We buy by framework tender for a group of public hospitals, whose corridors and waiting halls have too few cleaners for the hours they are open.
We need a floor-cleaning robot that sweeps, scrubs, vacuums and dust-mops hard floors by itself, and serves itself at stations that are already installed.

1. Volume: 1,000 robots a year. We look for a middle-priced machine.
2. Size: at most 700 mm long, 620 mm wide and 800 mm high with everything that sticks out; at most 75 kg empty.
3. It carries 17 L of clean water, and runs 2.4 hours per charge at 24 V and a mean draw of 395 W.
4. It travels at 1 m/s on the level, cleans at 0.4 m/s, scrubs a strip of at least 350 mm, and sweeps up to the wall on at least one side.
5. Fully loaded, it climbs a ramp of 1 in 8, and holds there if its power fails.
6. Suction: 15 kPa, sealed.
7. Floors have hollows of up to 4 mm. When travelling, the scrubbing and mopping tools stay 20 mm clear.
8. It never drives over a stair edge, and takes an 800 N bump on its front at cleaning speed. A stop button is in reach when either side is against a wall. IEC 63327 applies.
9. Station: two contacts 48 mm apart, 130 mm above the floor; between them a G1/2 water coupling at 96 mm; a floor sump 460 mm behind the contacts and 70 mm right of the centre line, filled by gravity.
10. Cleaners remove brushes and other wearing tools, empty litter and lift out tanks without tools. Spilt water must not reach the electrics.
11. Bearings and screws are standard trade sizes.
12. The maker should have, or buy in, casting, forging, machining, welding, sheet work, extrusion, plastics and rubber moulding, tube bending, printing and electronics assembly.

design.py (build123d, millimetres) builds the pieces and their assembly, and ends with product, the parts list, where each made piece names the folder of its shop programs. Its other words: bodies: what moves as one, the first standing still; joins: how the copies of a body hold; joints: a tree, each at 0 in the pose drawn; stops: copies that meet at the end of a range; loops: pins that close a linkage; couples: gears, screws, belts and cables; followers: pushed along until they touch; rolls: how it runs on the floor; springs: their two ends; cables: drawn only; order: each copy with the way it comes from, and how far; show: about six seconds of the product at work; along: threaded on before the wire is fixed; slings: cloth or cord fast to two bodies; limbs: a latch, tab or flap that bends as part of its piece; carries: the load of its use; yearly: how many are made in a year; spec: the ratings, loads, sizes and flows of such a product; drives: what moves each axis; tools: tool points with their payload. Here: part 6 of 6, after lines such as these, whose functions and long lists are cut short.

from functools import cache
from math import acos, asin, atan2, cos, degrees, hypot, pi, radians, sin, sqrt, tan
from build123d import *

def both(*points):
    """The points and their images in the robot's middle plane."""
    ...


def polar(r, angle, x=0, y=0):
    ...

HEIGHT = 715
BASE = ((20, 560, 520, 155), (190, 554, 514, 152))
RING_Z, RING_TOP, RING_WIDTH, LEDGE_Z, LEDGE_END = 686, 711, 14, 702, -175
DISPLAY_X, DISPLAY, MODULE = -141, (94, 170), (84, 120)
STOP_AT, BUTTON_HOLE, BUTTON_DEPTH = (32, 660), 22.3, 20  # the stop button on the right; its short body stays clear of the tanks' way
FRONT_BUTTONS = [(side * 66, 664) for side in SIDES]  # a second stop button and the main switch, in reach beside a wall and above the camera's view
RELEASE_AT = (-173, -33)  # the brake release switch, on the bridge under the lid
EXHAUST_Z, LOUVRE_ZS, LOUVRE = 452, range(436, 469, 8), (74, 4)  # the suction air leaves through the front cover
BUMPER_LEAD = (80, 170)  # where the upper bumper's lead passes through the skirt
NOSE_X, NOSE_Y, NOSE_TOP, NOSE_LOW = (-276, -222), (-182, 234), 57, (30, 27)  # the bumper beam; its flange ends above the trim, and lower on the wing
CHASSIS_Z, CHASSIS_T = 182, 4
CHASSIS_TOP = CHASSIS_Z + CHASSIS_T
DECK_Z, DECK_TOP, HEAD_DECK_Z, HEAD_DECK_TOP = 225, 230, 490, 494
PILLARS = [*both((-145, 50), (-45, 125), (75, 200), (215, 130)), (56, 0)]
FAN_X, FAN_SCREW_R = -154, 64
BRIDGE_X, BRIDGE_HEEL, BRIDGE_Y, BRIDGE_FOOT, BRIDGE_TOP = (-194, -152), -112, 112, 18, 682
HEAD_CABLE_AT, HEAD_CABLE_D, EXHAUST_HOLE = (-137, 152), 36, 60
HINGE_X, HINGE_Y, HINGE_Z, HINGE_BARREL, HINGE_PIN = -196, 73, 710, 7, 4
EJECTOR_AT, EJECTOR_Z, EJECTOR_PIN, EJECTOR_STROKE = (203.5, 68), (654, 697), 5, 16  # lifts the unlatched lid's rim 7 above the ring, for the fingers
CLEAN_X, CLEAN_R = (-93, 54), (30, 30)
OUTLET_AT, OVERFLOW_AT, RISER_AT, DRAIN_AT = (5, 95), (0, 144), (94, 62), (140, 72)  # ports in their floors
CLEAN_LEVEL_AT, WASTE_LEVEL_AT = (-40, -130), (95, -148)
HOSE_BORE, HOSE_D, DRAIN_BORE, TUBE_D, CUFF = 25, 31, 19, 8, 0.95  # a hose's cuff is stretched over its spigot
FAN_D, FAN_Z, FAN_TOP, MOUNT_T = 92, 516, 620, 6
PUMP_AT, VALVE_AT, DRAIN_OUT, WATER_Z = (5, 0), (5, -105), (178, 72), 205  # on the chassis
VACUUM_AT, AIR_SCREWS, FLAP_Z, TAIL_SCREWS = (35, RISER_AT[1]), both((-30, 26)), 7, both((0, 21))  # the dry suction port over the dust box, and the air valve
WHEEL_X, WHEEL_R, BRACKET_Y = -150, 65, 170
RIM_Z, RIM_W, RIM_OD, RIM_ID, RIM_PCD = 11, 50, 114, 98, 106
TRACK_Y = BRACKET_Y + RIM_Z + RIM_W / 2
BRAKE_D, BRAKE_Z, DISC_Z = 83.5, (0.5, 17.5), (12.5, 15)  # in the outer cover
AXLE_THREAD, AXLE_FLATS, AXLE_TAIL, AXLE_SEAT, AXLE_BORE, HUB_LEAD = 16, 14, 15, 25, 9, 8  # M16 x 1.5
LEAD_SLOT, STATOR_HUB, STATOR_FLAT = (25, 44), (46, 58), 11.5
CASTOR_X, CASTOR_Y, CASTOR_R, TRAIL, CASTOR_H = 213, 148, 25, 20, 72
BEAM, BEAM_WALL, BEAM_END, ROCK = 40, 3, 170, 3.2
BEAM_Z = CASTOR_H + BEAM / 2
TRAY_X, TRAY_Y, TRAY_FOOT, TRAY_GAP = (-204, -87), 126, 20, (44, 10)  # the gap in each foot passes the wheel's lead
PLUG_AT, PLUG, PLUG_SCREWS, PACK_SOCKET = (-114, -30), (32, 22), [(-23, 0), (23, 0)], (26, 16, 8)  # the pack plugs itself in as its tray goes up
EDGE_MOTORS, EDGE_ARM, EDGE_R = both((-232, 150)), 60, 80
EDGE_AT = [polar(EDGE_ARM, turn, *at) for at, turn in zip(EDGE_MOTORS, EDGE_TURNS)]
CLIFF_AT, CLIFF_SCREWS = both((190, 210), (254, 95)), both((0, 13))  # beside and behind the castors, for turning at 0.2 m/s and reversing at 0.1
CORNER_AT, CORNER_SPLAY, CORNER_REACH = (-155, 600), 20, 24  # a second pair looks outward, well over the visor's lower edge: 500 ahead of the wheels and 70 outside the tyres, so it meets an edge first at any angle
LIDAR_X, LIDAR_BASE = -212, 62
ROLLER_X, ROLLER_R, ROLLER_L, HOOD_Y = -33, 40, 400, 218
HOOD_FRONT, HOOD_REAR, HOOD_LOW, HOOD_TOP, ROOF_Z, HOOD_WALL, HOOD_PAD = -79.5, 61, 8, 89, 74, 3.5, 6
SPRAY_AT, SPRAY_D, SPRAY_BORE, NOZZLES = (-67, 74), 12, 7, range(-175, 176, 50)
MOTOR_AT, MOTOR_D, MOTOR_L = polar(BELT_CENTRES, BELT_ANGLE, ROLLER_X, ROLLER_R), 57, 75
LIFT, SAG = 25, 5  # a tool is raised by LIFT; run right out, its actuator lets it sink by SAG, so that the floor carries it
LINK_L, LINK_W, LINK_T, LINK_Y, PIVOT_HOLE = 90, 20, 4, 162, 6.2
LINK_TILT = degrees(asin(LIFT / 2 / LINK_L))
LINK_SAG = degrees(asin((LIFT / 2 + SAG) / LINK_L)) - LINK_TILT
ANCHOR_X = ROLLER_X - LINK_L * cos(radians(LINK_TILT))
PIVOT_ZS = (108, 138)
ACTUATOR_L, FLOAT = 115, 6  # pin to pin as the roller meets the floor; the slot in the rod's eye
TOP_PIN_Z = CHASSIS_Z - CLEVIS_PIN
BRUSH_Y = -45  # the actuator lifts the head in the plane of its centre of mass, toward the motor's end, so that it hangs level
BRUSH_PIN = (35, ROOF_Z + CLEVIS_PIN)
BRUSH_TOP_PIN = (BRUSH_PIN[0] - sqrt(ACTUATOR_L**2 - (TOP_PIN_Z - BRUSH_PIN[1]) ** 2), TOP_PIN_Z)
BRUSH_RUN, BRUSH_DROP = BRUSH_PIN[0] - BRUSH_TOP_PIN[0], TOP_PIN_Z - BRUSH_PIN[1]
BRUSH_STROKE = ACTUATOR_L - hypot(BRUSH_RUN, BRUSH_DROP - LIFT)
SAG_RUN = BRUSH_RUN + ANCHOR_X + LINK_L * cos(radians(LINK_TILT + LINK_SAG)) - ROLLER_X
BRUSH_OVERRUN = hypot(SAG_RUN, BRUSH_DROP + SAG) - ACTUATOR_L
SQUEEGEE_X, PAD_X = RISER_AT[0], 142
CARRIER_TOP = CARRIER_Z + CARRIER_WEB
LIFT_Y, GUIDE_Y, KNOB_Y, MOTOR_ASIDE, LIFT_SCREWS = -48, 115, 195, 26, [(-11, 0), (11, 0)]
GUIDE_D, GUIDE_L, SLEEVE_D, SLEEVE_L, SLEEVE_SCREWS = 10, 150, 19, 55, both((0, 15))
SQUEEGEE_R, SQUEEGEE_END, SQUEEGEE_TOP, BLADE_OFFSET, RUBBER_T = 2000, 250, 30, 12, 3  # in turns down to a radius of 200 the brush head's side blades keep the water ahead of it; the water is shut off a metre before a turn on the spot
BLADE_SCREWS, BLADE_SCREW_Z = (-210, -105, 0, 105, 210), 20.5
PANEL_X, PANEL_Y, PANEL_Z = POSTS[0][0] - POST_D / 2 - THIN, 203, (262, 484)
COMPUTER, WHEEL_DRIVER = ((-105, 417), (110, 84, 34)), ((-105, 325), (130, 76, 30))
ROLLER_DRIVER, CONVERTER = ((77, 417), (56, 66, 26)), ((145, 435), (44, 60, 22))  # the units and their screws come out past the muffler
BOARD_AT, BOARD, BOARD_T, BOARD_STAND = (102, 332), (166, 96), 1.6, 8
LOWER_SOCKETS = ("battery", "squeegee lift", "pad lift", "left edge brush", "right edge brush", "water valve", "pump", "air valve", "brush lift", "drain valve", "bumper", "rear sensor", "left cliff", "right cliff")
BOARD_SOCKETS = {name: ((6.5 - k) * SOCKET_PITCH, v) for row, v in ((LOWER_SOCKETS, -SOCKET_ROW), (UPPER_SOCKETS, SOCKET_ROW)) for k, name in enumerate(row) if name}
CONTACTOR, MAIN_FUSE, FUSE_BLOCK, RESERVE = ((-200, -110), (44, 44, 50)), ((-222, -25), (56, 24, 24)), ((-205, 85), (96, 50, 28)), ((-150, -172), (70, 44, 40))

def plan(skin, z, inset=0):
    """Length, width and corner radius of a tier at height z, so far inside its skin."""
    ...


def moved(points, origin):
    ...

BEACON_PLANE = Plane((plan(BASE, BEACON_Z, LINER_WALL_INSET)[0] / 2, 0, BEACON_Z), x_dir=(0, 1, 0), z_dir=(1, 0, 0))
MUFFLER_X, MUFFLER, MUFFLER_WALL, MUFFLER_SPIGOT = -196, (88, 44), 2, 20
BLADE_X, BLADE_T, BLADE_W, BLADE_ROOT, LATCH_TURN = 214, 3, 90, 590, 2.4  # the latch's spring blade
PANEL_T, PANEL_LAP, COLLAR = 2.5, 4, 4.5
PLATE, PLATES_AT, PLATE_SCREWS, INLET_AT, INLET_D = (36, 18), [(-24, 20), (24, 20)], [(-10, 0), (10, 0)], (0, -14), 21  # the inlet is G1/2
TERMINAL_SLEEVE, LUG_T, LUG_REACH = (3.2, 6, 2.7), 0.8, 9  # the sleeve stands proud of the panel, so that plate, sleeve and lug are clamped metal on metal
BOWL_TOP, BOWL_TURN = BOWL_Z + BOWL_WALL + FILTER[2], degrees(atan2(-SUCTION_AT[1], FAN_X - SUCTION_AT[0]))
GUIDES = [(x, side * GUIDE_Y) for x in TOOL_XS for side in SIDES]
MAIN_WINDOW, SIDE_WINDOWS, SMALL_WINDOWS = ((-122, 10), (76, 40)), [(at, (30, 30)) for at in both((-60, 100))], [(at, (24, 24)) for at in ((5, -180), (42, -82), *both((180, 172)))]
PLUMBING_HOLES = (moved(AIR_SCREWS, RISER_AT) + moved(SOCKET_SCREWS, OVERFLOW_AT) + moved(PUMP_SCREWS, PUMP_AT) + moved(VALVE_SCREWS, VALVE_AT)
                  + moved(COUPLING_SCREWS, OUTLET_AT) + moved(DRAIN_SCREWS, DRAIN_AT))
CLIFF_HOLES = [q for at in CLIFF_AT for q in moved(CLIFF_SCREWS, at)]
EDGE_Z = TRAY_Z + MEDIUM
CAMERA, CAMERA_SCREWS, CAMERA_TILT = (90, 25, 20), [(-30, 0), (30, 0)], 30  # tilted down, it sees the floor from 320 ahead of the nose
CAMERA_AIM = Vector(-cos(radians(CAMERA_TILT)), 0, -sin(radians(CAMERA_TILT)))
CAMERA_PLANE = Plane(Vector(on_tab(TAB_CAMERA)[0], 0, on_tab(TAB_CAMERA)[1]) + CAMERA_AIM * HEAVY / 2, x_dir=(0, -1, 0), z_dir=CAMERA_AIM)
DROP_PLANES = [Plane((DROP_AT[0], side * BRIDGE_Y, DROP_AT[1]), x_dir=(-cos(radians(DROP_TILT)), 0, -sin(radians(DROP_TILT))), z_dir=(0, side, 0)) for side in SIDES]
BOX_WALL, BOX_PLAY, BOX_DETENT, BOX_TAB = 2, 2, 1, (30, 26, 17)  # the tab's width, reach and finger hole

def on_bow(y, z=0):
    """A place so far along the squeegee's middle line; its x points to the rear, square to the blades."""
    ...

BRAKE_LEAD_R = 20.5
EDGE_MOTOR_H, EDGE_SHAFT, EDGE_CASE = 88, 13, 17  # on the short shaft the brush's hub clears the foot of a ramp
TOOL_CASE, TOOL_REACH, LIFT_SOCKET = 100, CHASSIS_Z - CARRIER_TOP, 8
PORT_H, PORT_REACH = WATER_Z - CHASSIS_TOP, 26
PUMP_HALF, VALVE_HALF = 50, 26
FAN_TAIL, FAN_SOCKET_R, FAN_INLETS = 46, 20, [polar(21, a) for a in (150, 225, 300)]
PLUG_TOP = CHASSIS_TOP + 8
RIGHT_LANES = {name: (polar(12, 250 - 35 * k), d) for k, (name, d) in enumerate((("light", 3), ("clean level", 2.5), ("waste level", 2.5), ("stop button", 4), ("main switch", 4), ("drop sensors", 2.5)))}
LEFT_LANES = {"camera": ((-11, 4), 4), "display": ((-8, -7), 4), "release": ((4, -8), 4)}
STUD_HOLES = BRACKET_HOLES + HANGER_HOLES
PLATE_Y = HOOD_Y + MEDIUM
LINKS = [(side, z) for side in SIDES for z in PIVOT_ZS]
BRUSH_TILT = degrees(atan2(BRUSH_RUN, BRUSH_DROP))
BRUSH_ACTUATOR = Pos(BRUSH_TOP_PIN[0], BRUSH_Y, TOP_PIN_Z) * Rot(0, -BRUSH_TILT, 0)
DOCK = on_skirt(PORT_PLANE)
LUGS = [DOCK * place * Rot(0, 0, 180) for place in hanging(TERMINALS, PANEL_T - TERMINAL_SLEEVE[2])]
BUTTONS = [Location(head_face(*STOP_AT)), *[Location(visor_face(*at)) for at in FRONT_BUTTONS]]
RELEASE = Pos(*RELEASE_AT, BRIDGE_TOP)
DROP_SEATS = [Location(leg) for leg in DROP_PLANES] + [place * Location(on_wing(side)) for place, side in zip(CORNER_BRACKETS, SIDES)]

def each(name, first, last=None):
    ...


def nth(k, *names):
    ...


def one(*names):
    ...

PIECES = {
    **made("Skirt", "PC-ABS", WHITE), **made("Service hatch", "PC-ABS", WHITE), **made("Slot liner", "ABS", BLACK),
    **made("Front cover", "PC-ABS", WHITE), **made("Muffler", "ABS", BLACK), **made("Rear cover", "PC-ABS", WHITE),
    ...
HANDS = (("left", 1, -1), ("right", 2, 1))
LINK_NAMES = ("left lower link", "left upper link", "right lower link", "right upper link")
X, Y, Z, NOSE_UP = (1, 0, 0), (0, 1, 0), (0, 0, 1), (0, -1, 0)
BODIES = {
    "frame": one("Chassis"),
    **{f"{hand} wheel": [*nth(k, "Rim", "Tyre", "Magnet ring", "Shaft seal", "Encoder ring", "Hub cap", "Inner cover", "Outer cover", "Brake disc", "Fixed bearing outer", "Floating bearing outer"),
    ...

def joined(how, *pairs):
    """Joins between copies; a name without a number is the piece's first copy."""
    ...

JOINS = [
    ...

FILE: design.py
    *joined("press", *[pair for k in (1, 2) for pair in (nth(k, "Stator core", "Axle"), nth(k, "Brake", "Axle"), nth(k, "Shaft seal", "Inner cover"), (f"Beam bush-{k}", "Castor beam"),
                                                         nth(k, "Fixed bearing inner", "Axle"), nth(k, "Fixed bearing outer", "Inner cover"), nth(k, "Floating bearing outer", "Outer cover"))],
            *[pair for k in range(1, 5) for pair in (nth(k, "Anchor bush", "Link"), nth(k, "Yoke bush", "Link"),
                                                     (f"Roller bearing outer-{k}", f"Bearing housing-{(k + 1) // 2}"), (f"Roller bearing inner-{k}", "Drive shaft" if k < 3 else "Idler shaft"))]),
    *joined("press", ("Fill cap", "Mouth seal-1"), ("Suction cap", "Mouth seal-2"), ("Rinse cap", "Mouth seal-3"), ("Clean level sensor", "Level grommet-1"), ("Waste level switch", "Level grommet-2"),
            ("Waste screen", "Drain grommet"), ("Riser", "Riser grommet"), ("Overflow pipe", "Overflow grommet"), ("Clean tank valve", "Outlet grommet"), ("Waste tank valve", "Drain grommet"),
            ("Dust filter", "Filter housing"), ("Filter lid", "Filter housing"), ("Filter grommet", "Suction cap"), ("Left gland", "Head shell"), ("Right gland", "Head shell"),
            ("Suction hose", "Air valve"), ("Vacuum hose", "Air valve"), ("Drain hose", "Drain valve"),
            ("Exhaust hose", "Fan"), ("Exhaust hose", "Muffler"), ("Air duct", "Fan"), ("Air duct", "Filter housing")),  # pushed by hand into rubber or a stretched cuff
]


def hinge(name, on, moves, at, axis, **words):
    return {"name": name, "type": "hinge", "on": on, "moves": moves, "at": at, "axis": axis, **words}


def slide(name, on, moves, at, axis, overrun, stroke):
    return {"name": name, "type": "slide", "on": on, "moves": moves, "at": at, "axis": axis, "range": (-overrun, stroke)}


BRUSH_AXIS = (-BRUSH_RUN / ACTUATOR_L, 0, BRUSH_DROP / ACTUATOR_L)
JOINTS = [
    *[hinge(f"{hand} wheel", "frame", f"{hand} wheel", (WHEEL_X, side * TRACK_Y, WHEEL_R), NOSE_UP) for hand, _, side in HANDS],
    hinge("castor beam", "frame", "castor beam", (CASTOR_X, 0, BEAM_Z), X, range=(-ROCK, ROCK), holds_by="load"),  # it follows sills and hollows in the floor
    *[hinge(f"{hand} swivel", "castor beam", f"{hand} castor fork", (CASTOR_X, side * CASTOR_Y, CASTOR_H - 11), Z) for hand, _, side in HANDS],
    *[hinge(f"{hand} castor", f"{hand} castor fork", f"{hand} castor wheel", (CASTOR_X + TRAIL, side * CASTOR_Y, CASTOR_R), NOSE_UP) for hand, _, side in HANDS],
    *[hinge(f"{hand} edge brush", "frame", f"{hand} edge brush", (*EDGE_AT[k - 1], EDGE_Z), (0, 0, side)) for hand, k, side in HANDS],
    hinge("brush actuator", "frame", "brush actuator", (BRUSH_TOP_PIN[0], BRUSH_Y, TOP_PIN_Z), NOSE_UP,
          range=[degrees(atan2(run, drop)) - BRUSH_TILT for run, drop in ((SAG_RUN, BRUSH_DROP + SAG), (BRUSH_RUN, BRUSH_DROP - LIFT))]),
    slide("brush lift", "brush actuator", "brush rod", (BRUSH_PIN[0], BRUSH_Y, BRUSH_PIN[1]), BRUSH_AXIS, BRUSH_OVERRUN, BRUSH_STROKE),  # below 0 a tool sinks only into a hollow; on a level floor the slot or the rod takes that travel
    *[hinge(name, "frame", name, (ANCHOR_X, side * LINK_Y, z + LIFT / 2), NOSE_UP, range=(-LINK_SAG, 2 * LINK_TILT)) for name, (side, z) in zip(LINK_NAMES, LINKS)],
    hinge("brush head", LINK_NAMES[0], "brush head", (ROLLER_X, -LINK_Y, PIVOT_ZS[0]), NOSE_UP, range=(-2 * LINK_TILT, LINK_SAG)),
    hinge("roller", "brush head", "roller", (ROLLER_X, 0, ROLLER_R), NOSE_UP),
    hinge("roller rotor", "brush head", "roller rotor", (MOTOR_AT[0], -HOOD_Y, MOTOR_AT[1]), NOSE_UP),
    slide("squeegee lift", "frame", "squeegee", (SQUEEGEE_X, LIFT_Y, CHASSIS_Z - SLEEVE_L), Z, SAG, LIFT),
    slide("pad lift", "frame", "pad", (PAD_X, LIFT_Y, CHASSIS_Z - SLEEVE_L), Z, SAG, LIFT),
    hinge("fan", "frame", "fan rotor", (FAN_X, 0, FAN_Z + 50), Z),
    hinge("air valve", "frame", "air flaps", (*RISER_AT, CHASSIS_TOP + FLAP_Z), X, range=(0, 90)),  # at 0 the fan draws on the squeegee, at 90 on the dust box
    hinge("lid", "frame", "lid", (HINGE_X, 0, HINGE_Z), NOSE_UP, range=(0, 90), after={"latch": LATCH_TURN}, holds_by=one("Hinge base", "Hinge leaf")),  # 2 x 0.9 N m of friction hold its 1.3
    slide("ejector", "frame", "ejector", (*EJECTOR_AT, EJECTOR_Z[1]), Z, 0, EJECTOR_STROKE),  # the lid's weight and friction ask 8 N of it
]


def drive(joint, by, rated, peak, speed, brake=False):
    return {"joint": joint, "by": by, "rated": rated, "peak": peak, "speed": speed, "brake": brake}


DRIVES = [
    *[drive(f"{hand} wheel", nth(k, "Stator core", "Magnet ring"), 6, 15, 880, brake=True) for hand, k, _ in HANDS],  # 1 m/s; without power the brakes stop 84 kg in 270 mm, and hold it on 11 degrees
    *[drive(f"{hand} edge brush", nth(k, "Edge motor", "Edge motor shaft"), 0.5, 1.2, 900) for hand, k, _ in HANDS],
    drive("roller", one("Roller motor", "Roller motor rotor"), 1.15, 2.3, 5000),  # 0.4 N m through 12 and 36 teeth, less 4% in the belt
    drive("brush lift", one("Brush actuator", "Brush actuator rod"), 400, 600, 6, brake=True),  # the screws lock themselves
    drive("squeegee lift", nth(1, "Tool actuator", "Tool actuator rod"), 200, 300, 10, brake=True),
    drive("pad lift", nth(2, "Tool actuator", "Tool actuator rod"), 200, 300, 10, brake=True),
    drive("fan", one("Fan", "Fan rotor"), 0.1, 0.15, 120000),
    drive("air valve", one("Air valve", "Air valve flaps"), 0.3, 0.5, 45),
]

# ---------------------------------------------------------------- order of assembly
TOP, UNDER, FRONT, REAR, LEFT, RIGHT = (0, 0, 1), (0, 0, -1), (-1, 0, 0), (1, 0, 0), (0, -1, 0), (0, 1, 0)
DOCK_OUT, DOCK_IN, BUTTON_OUT, BUTTON_IN, VISOR_OUT, VISOR_IN = (tuple(Plane(place).z_dir * way) for place in (DOCK, *BUTTONS[:2]) for way in (1, -1))  # square to the leaning walls


def put(copies, way=None, travel=30, **words):
    copies = [copies if copies[0] == "@" or copies[-1].isdigit() else f"{copies}-1"] if isinstance(copies, str) else copies
    return {"put": copies, **({"from": way, "travel": travel} if way else {}), **words}


def aside(name, steps, way=None, travel=30, **words):
    """A group that is built on the bench, and then put in."""
    return [{"group": name, "steps": steps}, put(f"@{name}", way, travel, **words)]


def wheel_steps(hand, k, side):
    out, back = (0, side, 0), (0, -side, 0)
    return [*aside(f"{hand} hub motor", [
        put(f"Axle-{k}"), put(f"Hub terminal-{k}", REAR), put(nth(k, "Stator core", "Stator winding"), out, 60), put(f"Hall board-{k}", back, 70),
        put(nth(k, "Brake", "Brake disc"), out), put(f"Wave washer-{k}", out),
        *aside(f"{hand} inner cover", [put(f"Inner cover-{k}"), put(nth(k, "Fixed bearing inner", "Fixed bearing outer"), out), put(f"Encoder ring-{k}", out)], back, 50), put(f"Shaft seal-{k}", back),
        *aside(f"{hand} rotor", [put(f"Rim-{k}"), put(f"Tyre-{k}", in_place="poured"), put(f"Magnet ring-{k}", out, 50)], out, 80),  # the tyre is injected over the rim
        put(each("Hub screw", 12 * k - 11, 12 * k - 6), back),
        *aside(f"{hand} outer cover", [put(f"Outer cover-{k}"), put(nth(k, "Floating bearing inner", "Floating bearing outer"), back)], out),
        put(each("Hub screw", 12 * k - 5, 12 * k), out), put(f"Hub cap-{k}", out), put(f"Axle washer-{k}", back),
    ], UNDER, 140), put(f"Axle nut-{k}", back)]


def lift_steps(name, k, *fittings):
    """Actuator, carrier and springs of the squeegee (1) or the pad (2)."""
    pair = (2 * k - 1, 2 * k)
    return [put(nth(k, "Tool actuator", "Tool actuator rod"), UNDER), put(each("Actuator screw", *pair), TOP),
            *aside(f"{name} carrier", [put(f"Tool carrier-{k}"), *fittings, put(each("Guide rod", *pair), TOP), put(each("Rod screw", *pair), UNDER), put(each("Tool spring", *pair), TOP, 160)], UNDER, 160),
            put(f"Rod screw-{4 + k}", UNDER)]


def tool_steps(name, k, body, *wearing):
    """The squeegee (1) or the pad (2) slides into its carrier through the service opening."""
    three = (3 * k - 2, 3 * k)
    return [*aside(name, [put(body), put(each("Insert", *three), TOP), put(f"Tool slide-{k}", TOP), put(each("Slide screw", *three), TOP), *wearing], RIGHT, 540),
            put(f"Star knob-{k}", path=[(0, 0, 40), (0, 120, 0)])]


def tank_steps(k, pipe):
    """Pipe, feet and handle of the clean tank (1) or the waste tank (2)."""
    pair = (2 * k - 1, 2 * k)
    return [*aside(pipe.lower(), [put(pipe), put(f"Pipe collar-{k}", UNDER)], UNDER, 420), put(each("Rivet nut", 4 * k + 1, 4 * k + 4), UNDER), put(each("Tank foot", 4 * k - 3, 4 * k), UNDER),
            put(each("Rivet nut", *pair), TOP), put(f"Tank handle-{k}", TOP), put(each("Handle screw", *pair), TOP, 60)]


def journal_steps(k, shaft, plate, out, back):
    return [put(f"Bearing housing-{k}"), *[put(nth(n, "Roller bearing inner", "Roller bearing outer"), out) for n in (2 * k, 2 * k - 1)],
            put(shaft, back, 40), put(plate, out), put(each("Housing screw", 3 * k - 2, 3 * k), out), put(f"Side blade-{k}", UNDER)]


BRUSH_HEAD_STEPS = [
    put("Brush hood"), put("Front flap", UNDER), put("Sweeping lip", UNDER), put(each("Shelf blade", 2), UNDER),
    *aside("drive end", [*journal_steps(1, "Drive shaft", "Drive plate", LEFT, RIGHT), put(one("Roller motor", "Roller motor rotor"), RIGHT), put(each("Motor screw", 4), LEFT),
                         put("Spray bar", RIGHT), put("Spray elbow", LEFT), put("Spray plug", RIGHT)], LEFT, 460),
    put(each("Hood screw", 3), LEFT), put(one("Roller pulley", "Motor pulley"), LEFT), put(each("Set screw", 2), REAR), put("Belt", in_place="wound"), put("Belt guard", LEFT), put(each("Guard screw", 2), LEFT),
    put("Yoke", TOP), put(each("Yoke screw", 4), TOP), put("Clevis-2", TOP), put(each("Clevis screw", 3, 4), TOP), put("Hose tail-2", TOP), put(each("Tail screw", 3, 4), TOP),
]

# What wears or fails goes in after the covers that would hide it, by the way it is changed: roller, dust box, squeegee and pad through the service opening;
# wheels and battery from below, with the robot drained and on a stand; tanks, pump and valves from above; the electrics behind the front cover.
ORDER = [
    put("Chassis"), put(each("Chassis stud", len(STUD_HOLES)), TOP), put([*one("Main edging"), *each("Side edging", 2), *each("Small edging", len(SMALL_WINDOWS))], in_place="wound"),
    put(each("Pillar", 9), TOP), put(each("Pillar screw", 9), UNDER), put(each("Pillar", 10, 11), UNDER), put(each("Pillar screw", 10, 11), TOP), put(each("Buffer", 2), UNDER),
    put(each("Cliff sensor", len(CLIFF_AT)), UNDER), put(each("Cliff screw", len(CLIFF_HOLES)), UNDER), put(each("Wheel bracket", 2), UNDER), put(each("Bracket nut", 8), UNDER),
    put("Clevis-1", UNDER), put(each("Clevis screw", 2), UNDER), put(each("Guide sleeve", 4), UNDER), put(each("Sleeve screw", 8), UNDER),
    put("Battery plug", TOP), put(each("Plug screw", 2), TOP), put(each("Edge bracket", 2), UNDER), put(each("Edge bracket screw", 4), TOP),
    *[put(nth(k, "Edge motor", "Edge motor shaft"), FRONT, 70) for k in (1, 2)], put(each("Edge motor screw", 8), UNDER),
    put(one("Air valve", "Air valve flaps"), TOP, 40), put("Overflow socket", TOP, 40), put(each("Plumbing screw", 4), TOP),
    *aside("suction hose", [put("Suction hose"), put("Hose clip-1", TOP)], UNDER, 150), *aside("vacuum hose", [put("Vacuum hose"), put("Hose clip-3", TOP)], UNDER, 150),
    *lift_steps("squeegee", 1, put("Hose tail-1", TOP), put(each("Tail screw", 2), TOP)), *lift_steps("pad", 2),
    *[step for k, (side, _) in enumerate(LINKS, 1) for step in (*aside(LINK_NAMES[k - 1], [put(f"Link-{k}"), put(f"Anchor bush-{k}", (0, side, 0)), put(f"Yoke bush-{k}", (0, -side, 0))], (0, -side, 0)),
                                                                put(f"Anchor pin-{k}", (0, -side, 0)), put(f"Anchor nut-{k}", (0, side, 0)))],
    put(one("Brush actuator", "Brush actuator rod"), UNDER, 20), put("Clevis pin-1", LEFT, 32), put("Clevis clip-1", UNDER, 7),
    *aside("brush head", BRUSH_HEAD_STEPS, UNDER, 150), put(each("Yoke pin", 2), LEFT), put(each("Yoke nut", 2), RIGHT), put(each("Yoke pin", 3, 4), RIGHT), put(each("Yoke nut", 3, 4), LEFT),
    put("Clevis pin-2", path=[(0, -32, 0), (0, 0, 25), (-350, 0, 0)]), put("Clevis clip-2", TOP, 7),
    put(each("Beam hanger", 2), UNDER), put(each("Hanger nut", 4), UNDER),
    *aside("castor beam", [put("Castor beam"), put("Beam bush-1", FRONT), put("Beam bush-2", REAR), put("Beam sleeve-1", LEFT, 40), put("Beam sleeve-2", RIGHT, 40),
                           *[put(nth(k, "Castor stem", "Castor fork", "Castor wheel"), UNDER, 60) for k in (1, 2)], put(each("Castor nut", 2), TOP)], UNDER, 130),
    put("Beam pin", REAR, 60), put("Beam clip", UNDER, 15),
    *aside("bumper beam", [put("Bumper beam"), put(each("Bumper strut", 2), TOP)], FRONT, 130),
    *[put(each(name, 2 * k - 1, 2 * k), (0, side * way, 0)) for _, k, side in HANDS for name, way in (("Strut screw", 1), ("Strut nut", -1))],
    put("Skirt", TOP, 230), put(one("Edge trim", "Bumper strip"), UNDER), put("Upper bumper", FRONT, 60), put("Slot liner", TOP, 60), put(each("Skirt screw", 8), TOP), put("Rear sensor", TOP, 40),
    *aside("dock port", [put("Dock panel"), put(each("Charging plate", 2), DOCK_OUT), put(each("Plate screw", 2) + each("Terminal screw", 2), DOCK_OUT),
                         put(each("Terminal sleeve", 2), DOCK_IN), put(each("Charging lug", 2), DOCK_IN), put(each("Plate nut", 4), DOCK_IN), put("Water inlet", DOCK_OUT), put("Inlet nut", DOCK_IN)], DOCK_OUT, 40),
    *aside("deck", [put("Tank deck"), put(each("Deck edging", 2), in_place="wound"), put("Kerb", TOP), put(each("Post", 4), TOP), put(each("Post foot screw", 4), UNDER)], TOP), put(each("Deck screw", len(PILLARS)), TOP),
    put("Lidar", path=[(0, 0, 6.5), (-120, 0, 0)]), put(each("Lidar screw", 4), UNDER),
    *[step for hand in HANDS for step in wheel_steps(*hand)],
    *aside("battery tray", [put("Battery tray"), put("Battery", TOP, 160), put(each("Battery screw", 4), UNDER)], UNDER, 190), put(each("Tray screw", 6), UNDER),
    put(each("Edge brush", 2), UNDER), put(each("Edge brush screw", 2), UNDER),
    put("Roller", RIGHT, 480), *aside("idler end", journal_steps(2, "Idler shaft", "Idler plate", RIGHT, LEFT), RIGHT, 90), put(each("Thumb screw", 2), RIGHT, 60),
    put("Dust box", path=[(0, 0, BOX_DETENT + 0.2), (0, 490, 0)]),
    *tool_steps("squeegee", 1, "Squeegee body", put(one("Front blade", "Rear blade"), UNDER), put(each("Blade plug", 2), UNDER),
                *[put(f"{name}-{k}", tuple(Plane(on_bow(y)).x_dir * way), 45) for k, y in enumerate(BLADE_SCREWS, 1) for name, way in (("Blade screw", -1), ("Blade nut", 1))]),
    *tool_steps("pad", 2, "Pad holder", put("Dust pad", UNDER)),
    *aside("hatch", [put("Service hatch"), put(each("Hatch magnet", 2), LEFT)], RIGHT),
    *aside("electrics", [put("Electrics panel"), put(each("Clinch nut", 8) + each("Standoff", 5), REAR)], TOP, 240), put(each("Panel screw", 4), FRONT),
    *aside("head deck", [put("Head deck"), put(each("Head edging", 2), in_place="wound"), put("Muffler bracket", UNDER), put(each("Muffler screw", 2), UNDER)], TOP, 80), put(each("Post head screw", 4), TOP),
    *aside("rear cover", [put("Rear cover"), put("Left grip", RIGHT), put("Right grip", LEFT)], REAR, 300),
    put("Neck band", TOP), put("Head shell", TOP), put(each("Head screw", 3, 6), TOP), put("Latch", FRONT), put(each("Latch screw", 2), TOP), put("Latch stop", FRONT),
    put(one("Ejector", "Ejector pin"), FRONT), put("Stop button", BUTTON_OUT, 50), put("Button nut", BUTTON_IN, 40), put(one("Left gland", "Right gland"), TOP),
    put(one("Tank coupling", "Pump", "Water valve"), TOP, 80), put("Drain valve", TOP, 80), put(each("Plumbing screw", 5, len(PLUMBING_HOLES)), TOP),
    *aside("drain hose", [put("Drain hose"), put("Drain clip", TOP)], UNDER, 190),
    put("Fan mount-1", TOP), *aside("fan", [put(one("Fan", "Fan rotor")), put("Fan foam-1", UNDER, 80), put("Fan foam-2", TOP, 80), put("Fan mount-2", TOP, 50)], TOP, 230),
    put("Fan box", TOP, 150), put(each("Fan screw", 4), TOP),
    *aside("exhaust hose", [put("Exhaust hose"), put("Hose clip-5", TOP), put("Hose clip-6", FRONT)], path=[(0, 0, -66), (-150, 0, 0)]), put("Muffler", FRONT, 60), put(each("Muffler screw", 3, 4), FRONT, 50),
    put(each("Bridge spacer", 4), TOP), put(each("Spacer seal", 4), TOP),
    *aside("bridge", [put("Bridge"), put("Camera", tuple(CAMERA_AIM)), put(each("Camera screw", 2), tuple(-CAMERA_AIM)), put("Release switch", TOP), put("Button nut-4", path=[(0, 0, -17), (70, 0, 0)])], TOP, 190), put(each("Bridge screw", 4), TOP),
    *[put(copies, (0, side, 0), 120) for _, k, side in HANDS for copies in (f"Corner bracket-{k}", each("Corner screw", 2 * k - 1, 2 * k))],
    *[put(copies, tuple(Plane(seat).z_dir), 120) for k, seat in enumerate(DROP_SEATS, 1) for copies in (f"Drop sensor-{k}", each("Drop sensor screw", 2 * k - 1, 2 * k))],
    *[put(nth(k, "Hinge base", "Hinge leaf"), TOP) for k in (1, 2)], put(each("Hinge screw", 4), TOP),
    *aside("visor", [put("Visor"), put(["Stop button-2", "Main switch-1"], VISOR_OUT, 50), put(each("Button nut", 2, 3), VISOR_IN, 40)], FRONT, 240),
    *aside("light ring", [put("Light ring"), put("LED strip", in_place="wound")], TOP),
    put("Brake reserve", LEFT, 120), put(each("Unit screw", 7, 8), TOP),
    put(one("Computer", "Wheel driver", "Roller driver", "Converter"), FRONT, 150), put(each("Driver screw", 8), FRONT), put("Controller board", FRONT, 150), put(each("Board screw", 5), FRONT),
    put(one("Contactor", "Main fuse", "Fuse block"), FRONT, 120), put(each("Unit screw", 6), TOP),
    *aside("front cover", [put("Front cover"), put("Muffler gasket", REAR)], FRONT, 300), put(each("Head screw", 2), TOP),
    *aside("clean tank", [put("Clean tank"), put(one("Outlet grommet", "Overflow grommet"), UNDER), put("Clean tank valve", UNDER, 40), *tank_steps(1, "Overflow pipe"),
                          put(one("Mouth seal", "Level grommet"), TOP), put("Fill cap", TOP), put("Clean level sensor", TOP, 410)], TOP, 500),
    *aside("waste tank", [put("Waste tank"), put(one("Drain grommet", "Riser grommet"), UNDER), put("Waste tank valve", UNDER, 40), *tank_steps(2, "Riser"), put("Riser plug", path=[(0, 0, 5.5), (20, 0, 0), (0, 0, 30)]),
                          put([*each("Mouth seal", 2, 3), "Level grommet-2"], TOP), put("Waste screen", TOP, 420), put("Rinse cap", TOP), put("Waste level switch", TOP, 90),
                          *aside("suction cap", [put("Suction cap"), put(one("Float cage", "Float ball"), UNDER)], TOP, 110)], TOP, 500),
    *aside("air duct", [put("Air duct"), put("Hose clip-2", UNDER), put("Hose clip-4", (*polar(-1, BOWL_TURN), 0)), put("Filter housing", (*polar(-1, BOWL_TURN), 0)), put("Filter grommet", UNDER),
                        put("Dust filter", TOP, 60), put("Filter lid", TOP)], path=[(0, 0, 15), (30, 0, 0), (0, 0, 80)]),
    put("Lid", TOP, 40), put(each("Lid screw", 6), TOP), put("Display", TOP),
]

# ---------------------------------------------------------------- cables and tubes
# Rails
#   battery 24 V, 50 A: pack, its plug, main fuse, contactor; 10 mm2. The minus lead goes to the fuse block's bar.
#   charge 24 V, 20 A: charging plates, the pack's plug, its charge fuse and switch; 2.5 mm2. The plates are dead until docked.
#   motor 24 V, 50 A: contactor, fuse block. Its ways: wheel driver 30 A (4 mm2), roller driver 15 A, fan 15 A (1.5 mm2), the brake reserve's charger 2 A.
#   release 24 V, 2 A: the brake reserve, the release switch, the wheel driver's release input. Its 10 Wh hold both brakes off for an hour, whatever the pack, main switch and stop buttons do.
#   controller 24 V, 10 A: main fuse, the fuse block's permanent way; 1.5 mm2. Its motor rail, 5 A, passes the contactor's auxiliary contact.
#   logic 24 V, 3 A: the controller's fuse and the main switch. It feeds the contactor's coil, the LED strip and the converter.
#   12 V, 5 A: converter, for computer and lidar. 5 V: the computer's USB for camera and display; the controller's own 1 A converter for its sensors.
# Drives
#   wheels: wheel driver, 15 A rated and 30 A peak a side; one 8 mm lead through each axle carries the phases (3 x 1.5 mm2), the brake, the Hall sensors and the encoder.
#   brakes: the wheel driver's two brake outputs, 0.75 A each. Springs apply them whenever the motor rail is dead: stop button, main switch, flat pack or a broken lead.
#   The release switch under the lid frees them, and opens the contactor's coil circuit meanwhile; the robot is then rolled by the rear cover's grips.
#   roller: roller driver, 15 A peak; one lead carries phases and Hall sensors. Fan: its own driver, 11 A; speed and tacho lines from the controller.
#   three lifts: an H-bridge each on the controller, limited to 2 A; the limit switches are in the actuators, and the screws lock themselves.
#   edge brushes and pump: a low-side switch each on the controller, with a shunt; a motor that stalls for 0.5 s is switched off.
#   water valve, drain valve, air valve, LED strip: a low-side switch each on the controller.
# Inputs
#   bumpers: both in one loop that ends in 8k2. A window comparator on the controller drops the contactor when the loop is pressed, shorted or open, without the processor.
#   floor: the four drop sensors' contacts in series on one input, and each side's two cliff sensors on one. A drop, a dead sensor or a broken lead opens the chain, which trips that comparator too;
#   before each start the controller switches their supply off, and sees that every chain opens. To back away it can bridge a bump or a drop for 2 s.
#   also on the controller: rear sensor, the clean tank's level sensor, which ends filling and scrubbing, and the waste tank's level switch;
#   CAN to pack and drivers; a serial line to the computer. Computer: lidar, camera, display.
#   Both stop buttons lie in series with the contactor's coil: either cuts both motor rails, the brakes fall in, and the computer stays on.
# Each lead ends in a keyed plug or a ring terminal, and is tied to the frame beside each edged window; plugs and ties are left out
def lead(d, points, finish="black rubber"):
    """A cable through these corners, each rounded to 3.2 diameters. A fourth figure names the body, if it is not the frame."""
    places = [Vector(*q[:3]) for q in points]
    ways = [(b - a).normalized() for a, b in zip(places, places[1:])]
    through = []
    for k, (q, place) in enumerate(zip(points, places)):
        near = ways[max(k - 1, 0):k + 1]
        reach = 3.2 * d * tan(radians(near[0].get_angle(near[-1])) / 2)
        for way, step in zip(near, (-reach, reach)):
            through.append([q[3] if len(q) > 3 else "frame", [round(v, 1) for v in place + way * step], [round(v, 3) for v in way]])
    return {"d": d, "finish": finish, "through": through}


def at_panel(unit, y, x):
    """Out of a panel unit's socket strip at y, forward to x."""
    (_, z), (_, up, deep) = unit
    return [(PANEL_X - deep - 4, y, z + 12 - up / 2), (x, y, z + 12 - up / 2)]


def at_deck(unit, y, z):
    """Out of a deck unit's terminal strip at y, up to z."""
    (x, _), (_, up, deep) = unit
    return [(x + up / 2 - 12, y, DECK_TOP + deep + 4), (x + up / 2 - 12, y, z)]


def at_board(name, x):
    """Out of one of the controller's sockets, forward to x."""
    u, v = BOARD_SOCKETS[name]
    return [(start, BOARD_AT[0] - u, BOARD_AT[1] + v) for start in (PANEL_X - BOARD_STAND - BOARD_T, x)]


def down(name, z):
    """From a lower socket through the deck's right window, side by side with the others, down to z."""
    k, out = LOWER_SOCKETS.index(name), at_board(name, -146)
    lane = (-129 + 1.8 * k, 28 + 3.2 * k)
    return [*out, (-146, out[0][1], 250), (*lane, 244), (*lane, z)]


def up(name, z):
    """From an upper socket through the head's right cable hole, up to z."""
    lane, = moved([RIGHT_LANES[name][0]], HEAD_CABLE_AT)
    return [*at_board(name, -162), (-162, at_board(name, 0)[0][1], 440), (*lane, 475), (*lane, z)]


def up_left(name, z):
    """Through the head's left cable hole, up to z."""
    lane, = moved([LEFT_LANES[name][0]], both(HEAD_CABLE_AT)[0])
    return [(*lane, 478), (*lane, z)]


HUB_LEAD_Y = TRAY_Y + TRAY_FOOT + HUB_LEAD

def hub_leads(side, y, dip, lane):
    """From the driver through the axle to the terminal, and on from there to the stator and the brake. The lead runs outside the tray's foot, and drops to the axle in line with the foot's gap."""
    axle = lambda x, z: (WHEEL_X + x, side * (BRACKET_Y + z), WHEEL_R)
    return [lead(HUB_LEAD, [*at_panel(WHEEL_DRIVER, y, -174), (-168, dip, 255), (*lane, 249), (*lane, 200), *([(-66, -40, 200)] if side > 0 else []), (-60, side * 84, 200), (-60, side * 116, 168),
                            (-60, side * HUB_LEAD_Y, 168), (WHEEL_X, side * HUB_LEAD_Y, 168), (WHEEL_X, side * HUB_LEAD_Y, 134), (WHEEL_X, side * 131, 99), axle(0, -39), axle(0, LEAD_SLOT[0])]),
            lead(6, [axle(STATOR_FLAT - 0.5, 31), axle(24, 31)]), lead(2.5, [axle(STATOR_FLAT - 0.5, 38), axle(BRAKE_LEAD_R, 38), axle(BRAKE_LEAD_R, RIM_Z + RIM_W + BRAKE_Z[0])])]


def cliff_leads(side, name):
    """To the sensor beside a castor, and on to the one behind it."""
    (x, y), (rear_x, rear_y) = CLIFF_AT[side > 0::2]
    return [lead(2.5, [*down(name, 214), (-78, side * 70, 215), (-74, side * 100, 209), (-60, side * 140, 209), (-30, side * 172, 214), (180, side * 172, 214), (180, side * 172, 170), (x, y - side * 8, 170)]),
            lead(2.5, [(x + 6, y, 170), (x + 22, y - side * 5, 170), (rear_x, rear_y + side * 30, 170), (rear_x, rear_y + side * 8, 170)])]


def edge_lead(side, name, y):
    return [*down(name, 204), (-150, y, 204), (-150, y, 177), (-216, y, 177), (-216, y, 150), (*EDGE_MOTORS[side > 0], 150), (*EDGE_MOTORS[side > 0], EDGE_Z + EDGE_MOTOR_H + 6)]


def to_bumper(y):
    """Over the beam and through the skirt's notch, to the back of the lower bumper."""
    return [(-258, y, NOSE_TOP + 2.5), (NOSE_X[0], y, NOSE_TOP + 2.5)]


def on(place, *point):
    return tuple((place * Pos(*point)).position)


RED, TUBE = "#c0281e rubber", "#7fb4e0 plastic"
LIFT_PLUG_Y, BUTTON_Y = LIFT_Y - MOTOR_ASIDE, 196
CABLES = [
    # supply
    lead(6.5, [(-122, PLUG_AT[1], PLUG_TOP), (-122, PLUG_AT[1], 204), (-126, -37, 228), (-126, -37, 262), (-190, -37, 262), (-222, -8, 261.5)], RED),
    lead(6.5, [(-106, PLUG_AT[1], PLUG_TOP), (-106, PLUG_AT[1], 246), (-182, -29, 246), (-186, 10, 265), (-192, 44, 265)]),
    lead(6.5, at_deck(MAIN_FUSE, -44, 312) + at_deck(CONTACTOR, -97, 312)[::-1], RED),
    lead(6.5, at_deck(CONTACTOR, -123, 344) + at_deck(FUSE_BLOCK, 77, 344)[::-1], RED),
    lead(3.5, at_deck(MAIN_FUSE, -25, 318) + at_deck(FUSE_BLOCK, 66, 318)[::-1], RED),
    lead(8, at_deck(FUSE_BLOCK, 55, 299) + at_panel(WHEEL_DRIVER, -52, -178)[::-1]),
    lead(6, at_deck(FUSE_BLOCK, 87, 396) + at_panel(ROLLER_DRIVER, 87, -165)[:1]),
    lead(5, [*at_deck(FUSE_BLOCK, 97, 452), (FAN_X + FAN_SOCKET_R, 24, 452), (FAN_X + FAN_SOCKET_R, 0, 452), (FAN_X + FAN_SOCKET_R, 0, FAN_Z - 4)]),
    lead(5, at_deck(FUSE_BLOCK, 114, 373) + at_board("supply", -156)[::-1]),
    lead(5, at_board("motor rail", -204) + at_deck(CONTACTOR, -104, 373)[::-1]),
    lead(4, at_board("converter", -152) + at_panel(CONVERTER, 132, -152)[::-1]),
    lead(4, at_panel(CONVERTER, 146, -180) + at_panel(COMPUTER, -60, -180)[::-1]),
    *[lead(4, [on(seat, 0, 7, LUG_REACH), on(seat, 0, 7, 26), (-246, y, 177), (PLUG_AT[0] - PLUG[0] / 2, y, 177)], finish) for seat, y, finish in zip(LUGS, (-26, -34), (RED, "black rubber"))],
    lead(3.5, [*at_deck(FUSE_BLOCK, 124, 282), (-238, 110, 282), (-238, -140, 292), *at_deck(RESERVE, -180, 292)[::-1]]),
    lead(3.5, [*at_deck(RESERVE, -190, 299), (-166, -190, 299), *at_panel(WHEEL_DRIVER, -156, -166)[::-1]]),
    # signals in the bay
    lead(3, at_board("computer", -173) + at_panel(COMPUTER, -72, -173)[::-1]),
    lead(3, at_board("drives", -158) + at_panel(ROLLER_DRIVER, 64, -158)[::-1]),
    lead(3, at_panel(ROLLER_DRIVER, 55, -171) + at_panel(WHEEL_DRIVER, -68, -171)[::-1]),
    lead(3, [*at_board("fan", FAN_X), (FAN_X, FAN_SOCKET_R, 390), (FAN_X, FAN_SOCKET_R, FAN_Z - 4)]),
    lead(3, at_board("contactor", -184) + at_deck(CONTACTOR, -113, 360)[::-1]),
    lead(3, [*down("battery", 210), (*PLUG_AT, 210), (*PLUG_AT, PLUG_TOP)]),
    # motors
    *hub_leads(-1, -120, -106, (-118, -66)), *hub_leads(1, -100, -84, (-112, -56)),
    lead(6, [*at_panel(ROLLER_DRIVER, 75, -166), (-178, -22, 330), (-178, -47, 252), (-108, -47, 250), (-108, -47, 210), (-70, -56, 210), (-30, -66, 196), (42, -82, 196), (42, -82, MOTOR_AT[1]),
             (MOTOR_AT[0], -115, MOTOR_AT[1], "brush head"), (MOTOR_AT[0], 6 + MOTOR_L - HOOD_Y, MOTOR_AT[1], "brush head")]),
    lead(3, edge_lead(-1, "left edge brush", -3)), lead(3, edge_lead(1, "right edge brush", 18)),
    lead(3, [*down("brush lift", 202), (-98, 22, 202), (-98, 22, 176), (*on(BRUSH_ACTUATOR, 0, MOTOR_ASIDE, 11), "brush actuator"), (*on(BRUSH_ACTUATOR, 0, MOTOR_ASIDE, -11), "brush actuator")]),
    *[lead(3, [*down(name, z), (-40, y, z), (50, y, z), (x, LIFT_PLUG_Y, z), (x, LIFT_PLUG_Y, CHASSIS_Z + LIFT_SOCKET)]) for name, x, y, z in (("squeegee lift", SQUEEGEE_X, -68, 214), ("pad lift", PAD_X, -60, 218))],
    lead(3, [*down("pump", 216), (-50, 15, 216), (PUMP_AT[0] - 26, 15, 214)]),
    lead(3, [*down("water valve", 210), (-50, -96, 214), (VALVE_AT[0] - 19, -96, 214)]),
    lead(3, [*down("air valve", 216), (-40, -56, 216), (50, -56, 216), (RISER_AT[0] + 21, 10, 210), (RISER_AT[0] + 21, RISER_AT[1] - 30, 210)]),
    lead(3, [*down("drain valve", 220), (-40, -54, 220), (60, -54, 220), (DRAIN_AT[0] + 19, 0, 214), (DRAIN_AT[0] + 19, DRAIN_AT[1] - 50, 214)]),
    # sensors in the base
    lead(4, [*at_panel(COMPUTER, -84, -162), (-152, -84, 270), (-152, -84, 238), (-129, -66, 238), (-129, -66, 200), (-134, -22, 200), (-168, 0, 200), (LIDAR_X + 27, 0, 200)]),
    *cliff_leads(-1, "left cliff"), *cliff_leads(1, "right cliff"),
    lead(2.5, [*down("bumper", 199), (-138, 24, 199), (-138, 24, 177), (-258, 68, 177), (-258, 68, 90), *to_bumper(126)]),
    lead(2.5, [*to_bumper(120)[::-1], (-264, BUMPER_LEAD[0], 90), (-264, *BUMPER_LEAD), (-plan(BASE, BUMPER_LEAD[1])[0] / 2, *BUMPER_LEAD)]),
    lead(2.5, [*down("rear sensor", 221), (-40, -64, 221), (60, -64, 221), (215, 0, 199), (BEACON_PLANE.origin.X - 16, 0, 199)]),
    # head
    lead(3, [*up("light", 665), (-60, 202, 665), (-60, 202, LEDGE_Z - 2.3)]),
    lead(2.5, [*up("clean level", 640), (-84, 90, 644), (-84, -60, 644), (-84, CLEAN_LEVEL_AT[1], 651), (CLEAN_LEVEL_AT[0] - 6, CLEAN_LEVEL_AT[1], 651)]),
    lead(2.5, [*up("waste level", 646), (-88, 90, 646), (-88, WASTE_LEVEL_AT[1], 646), (64, WASTE_LEVEL_AT[1], 646), (WASTE_LEVEL_AT[0] - 6, WASTE_LEVEL_AT[1], 641)]),
    lead(4, [*up("stop button", 656), (-60, BUTTON_Y, STOP_AT[1]), on(BUTTONS[0], 9.5, 0, 4 - BUTTON_DEPTH)]),
    lead(4, [on(BUTTONS[0], 0, -9.5, 4 - BUTTON_DEPTH), (STOP_AT[0], BUTTON_Y, 632), (-60, BUTTON_Y, 632), (-160, 178, 680), (-202, 136, 680), (-211, 95, 681), (-211, -10, 681), (-211, -34, 664), on(BUTTONS[1], -9.5, 0, 4 - BUTTON_DEPTH)]),
    lead(4, [on(BUTTONS[1], 0, 0, -BUTTON_DEPTH), (RELEASE_AT[0], FRONT_BUTTONS[0][0], 666), on(RELEASE, 0, -9.5, 4 - BUTTON_DEPTH)]),
    lead(4, [*at_deck(RESERVE, -200, 440), *up_left("release", 615), (-122, -100, 640), (*RELEASE_AT, 640), on(RELEASE, 0, 0, -BUTTON_DEPTH)]),
    lead(4, [*up("main switch", 670), (-200, 130, 670), (-211, 94, 664), on(BUTTONS[2], -9.5, 0, 4 - BUTTON_DEPTH)]),
    lead(2.5, [*up("drop sensors", CORNER_AT[1]), on(DROP_SEATS[3], 0, 0, 36), on(DROP_SEATS[3], 0, 0, 12)]),
    *[lead(2.5, [on(corner, -10, 0, 6), on(corner, -34, 0, 6), on(ahead, 0, 0, 30), on(ahead, 0, 0, 12)]) for ahead, corner in zip(DROP_SEATS, DROP_SEATS[2:])],
    lead(2.5, [point for leg, way in zip(DROP_PLANES, (1, -1)) for point in (on(Location(leg), -10, 0, 6), on(Location(leg), -28, 0, 6), on(Location(leg), -28, 0, 6)[:2] + (BRIDGE_TOP + 4,))[::way]]),
    lead(4, [*at_panel(COMPUTER, -140, -166), *up_left("camera", 668), (-205, -128, 668), (-205, -90, 646), on(Location(CAMERA_PLANE), CAMERA[0] / 2, 0, CAMERA[2] / 2)]),
    lead(4, [*at_panel(COMPUTER, -150, -166), *up_left("display", 630), (-108, -150, 668), (-150, -136, 692), (-170, -114, 699, "lid"), (-138, -102, 692, "lid"), (-130, -80, 693, "lid"), (-130, -MODULE[1] / 2, 705, "lid")]),
    # clean water: dock to tank; tank to pump, valve and spray bar
    lead(TUBE_D, [on(DOCK, *INLET_AT, PANEL_T - 26), (-227, 0, 96), (-227, 8, 177), (-148, 8, 177), (-96, 8, 209), (-48, 30, 209), (-48, OUTLET_AT[1], WATER_Z), (OUTLET_AT[0] - PORT_REACH, OUTLET_AT[1], WATER_Z)], TUBE),
    lead(TUBE_D, [(PUMP_AT[0], y, WATER_Z) for y in (OUTLET_AT[1] - PORT_REACH, PUMP_HALF)], TUBE),
    lead(TUBE_D, [(PUMP_AT[0], y, WATER_Z) for y in (-PUMP_HALF, VALVE_AT[1] + VALVE_HALF)], TUBE),
    lead(TUBE_D, [(VALVE_AT[0], VALVE_AT[1] - VALVE_HALF, WATER_Z), (VALVE_AT[0], -182, WATER_Z), (VALVE_AT[0], -182, 153), (SPRAY_AT[0], -PLATE_Y - 9, 153),
                  (SPRAY_AT[0], -PLATE_Y - 9, SPRAY_AT[1] + 20, "brush head")], TUBE),
]

product = {
    "name": "Four-in-one floor-cleaning robot",
    "yearly": 1000,
    "pieces": PIECES,
    "bodies": BODIES,
    "joins": JOINS,
    "joints": JOINTS,
    "loops": [*[{"between": [name, "brush head"], "at": (ROLLER_X, side * LINK_Y, z), "axis": Y} for name, (side, z) in list(zip(LINK_NAMES, LINKS))[1:]],
              {"between": ["brush rod", "brush head"], "at": (BRUSH_PIN[0], BRUSH_Y, BRUSH_PIN[1]), "axis": Y}],
    "couples": [{"follows": "roller rotor", "drive": "roller", "between": one("Motor pulley", "Roller pulley"), "belt": "Belt-1"}],
    "followers": [{"joint": "ejector", "between": one("Ejector pin", "Lid"), "toward": 1}],
    "stops": [{"joint": "lid", "at": 0, "between": one("Lid", "Light ring")}, {"joint": "lid", "at": 90, "between": one("Hinge leaf", "Hinge base")},
              *[{"joint": "castor beam", "at": side * ROCK, "between": ["Castor beam-1", f"Buffer-{k}"]} for _, k, side in HANDS]],
    "limbs": [{"name": "latch", "of": "Latch-1", "box": [(190, -60, BLADE_ROOT + 1), (235, 60, HEIGHT)], "at": (BLADE_X + BLADE_T / 2, 0, BLADE_ROOT + 1), "axis": NOSE_UP, "range": (0, LATCH_TURN)}],
    "springs": [{"copy": f"Tool spring-{k}", "from": ["frame", (x, y, CHASSIS_Z - SLEEVE_L)], "to": ["squeegee" if k < 3 else "pad", (x, y, CARRIER_TOP)]} for k, (x, y) in enumerate(GUIDES, 1)],
    "slings": [["Suction hose-1", "frame", "squeegee"], ["Vacuum hose-1", "frame", "brush head"]],
    "rolls": {"along": FRONT, "wheels": [[f"{hand} {joint}", f"{tread}-{k}"] for joint, tread in (("wheel", "Tyre"), ("castor", "Castor wheel")) for hand, k, _ in HANDS]},
    "drives": DRIVES,
    "tools": [{"on": "Tank deck-1", "at": (CLEAN_X[1], 0, DECK_TOP), "payload_kg": 17}],
    "carries": [{"on": one("Clean tank"), "newtons": 170}, {"on": one("Waste tank"), "newtons": 140}],
    "cables": CABLES,
    "order": ORDER,
    "show": [
        {"light": True, "seconds": 0.3},
        {"move": {"roll": 300, "roller": 1440, "left edge brush": 480, "right edge brush": 480, "fan": 2400}, "seconds": 1.4, "steady": True},
        {"move": {"squeegee lift": LIFT, "air valve": 90}, "seconds": 0.4},
        {"move": {"roll": 450, "roller": 2160, "left edge brush": 720, "right edge brush": 720, "fan": 3600}, "seconds": 0.7, "steady": True},
        {"move": {"brush lift": BRUSH_STROKE, "pad lift": LIFT, "air valve": 0}, "seconds": 0.5},
        {"move": {"roll": 0}, "seconds": 1},
        {"move": {"latch": LATCH_TURN}, "seconds": 0.2},
        {"move": {"lid": 90}, "seconds": 0.9},
        {"move": {"lid": 0, "brush lift": 0, "squeegee lift": 0, "pad lift": 0}, "seconds": 0.9},
        {"move": {"latch": 0}, "seconds": 0.2},
    ],
    "spec": {"grams": 65000, "size": [None, None, HEIGHT], "volts": 24, "watts": 395, "run_hours": 2.4,
             "loads": [{"on": "Bumper beam-1", "newtons": 800, "way": X, "at": (NOSE_X[0], 0, 42)}],  # a bump at the working speed of 0.4 m/s
             "flows": [{"of": "air", "bar": 0.15, "in": (*at, z + 2), "out": (MUFFLER_X + 4, 0, EXHAUST_Z), "open": {"air valve": angle}, "shut": {"air valve": 90 - angle}, "bore": 12}
                       for at, z, angle in ((RISER_AT, SQUEEGEE_TOP, 0), (VACUUM_AT, ROOF_Z, 90))]},  # the air comes in all along the squeegee or the roller; "in" is where it gathers
}
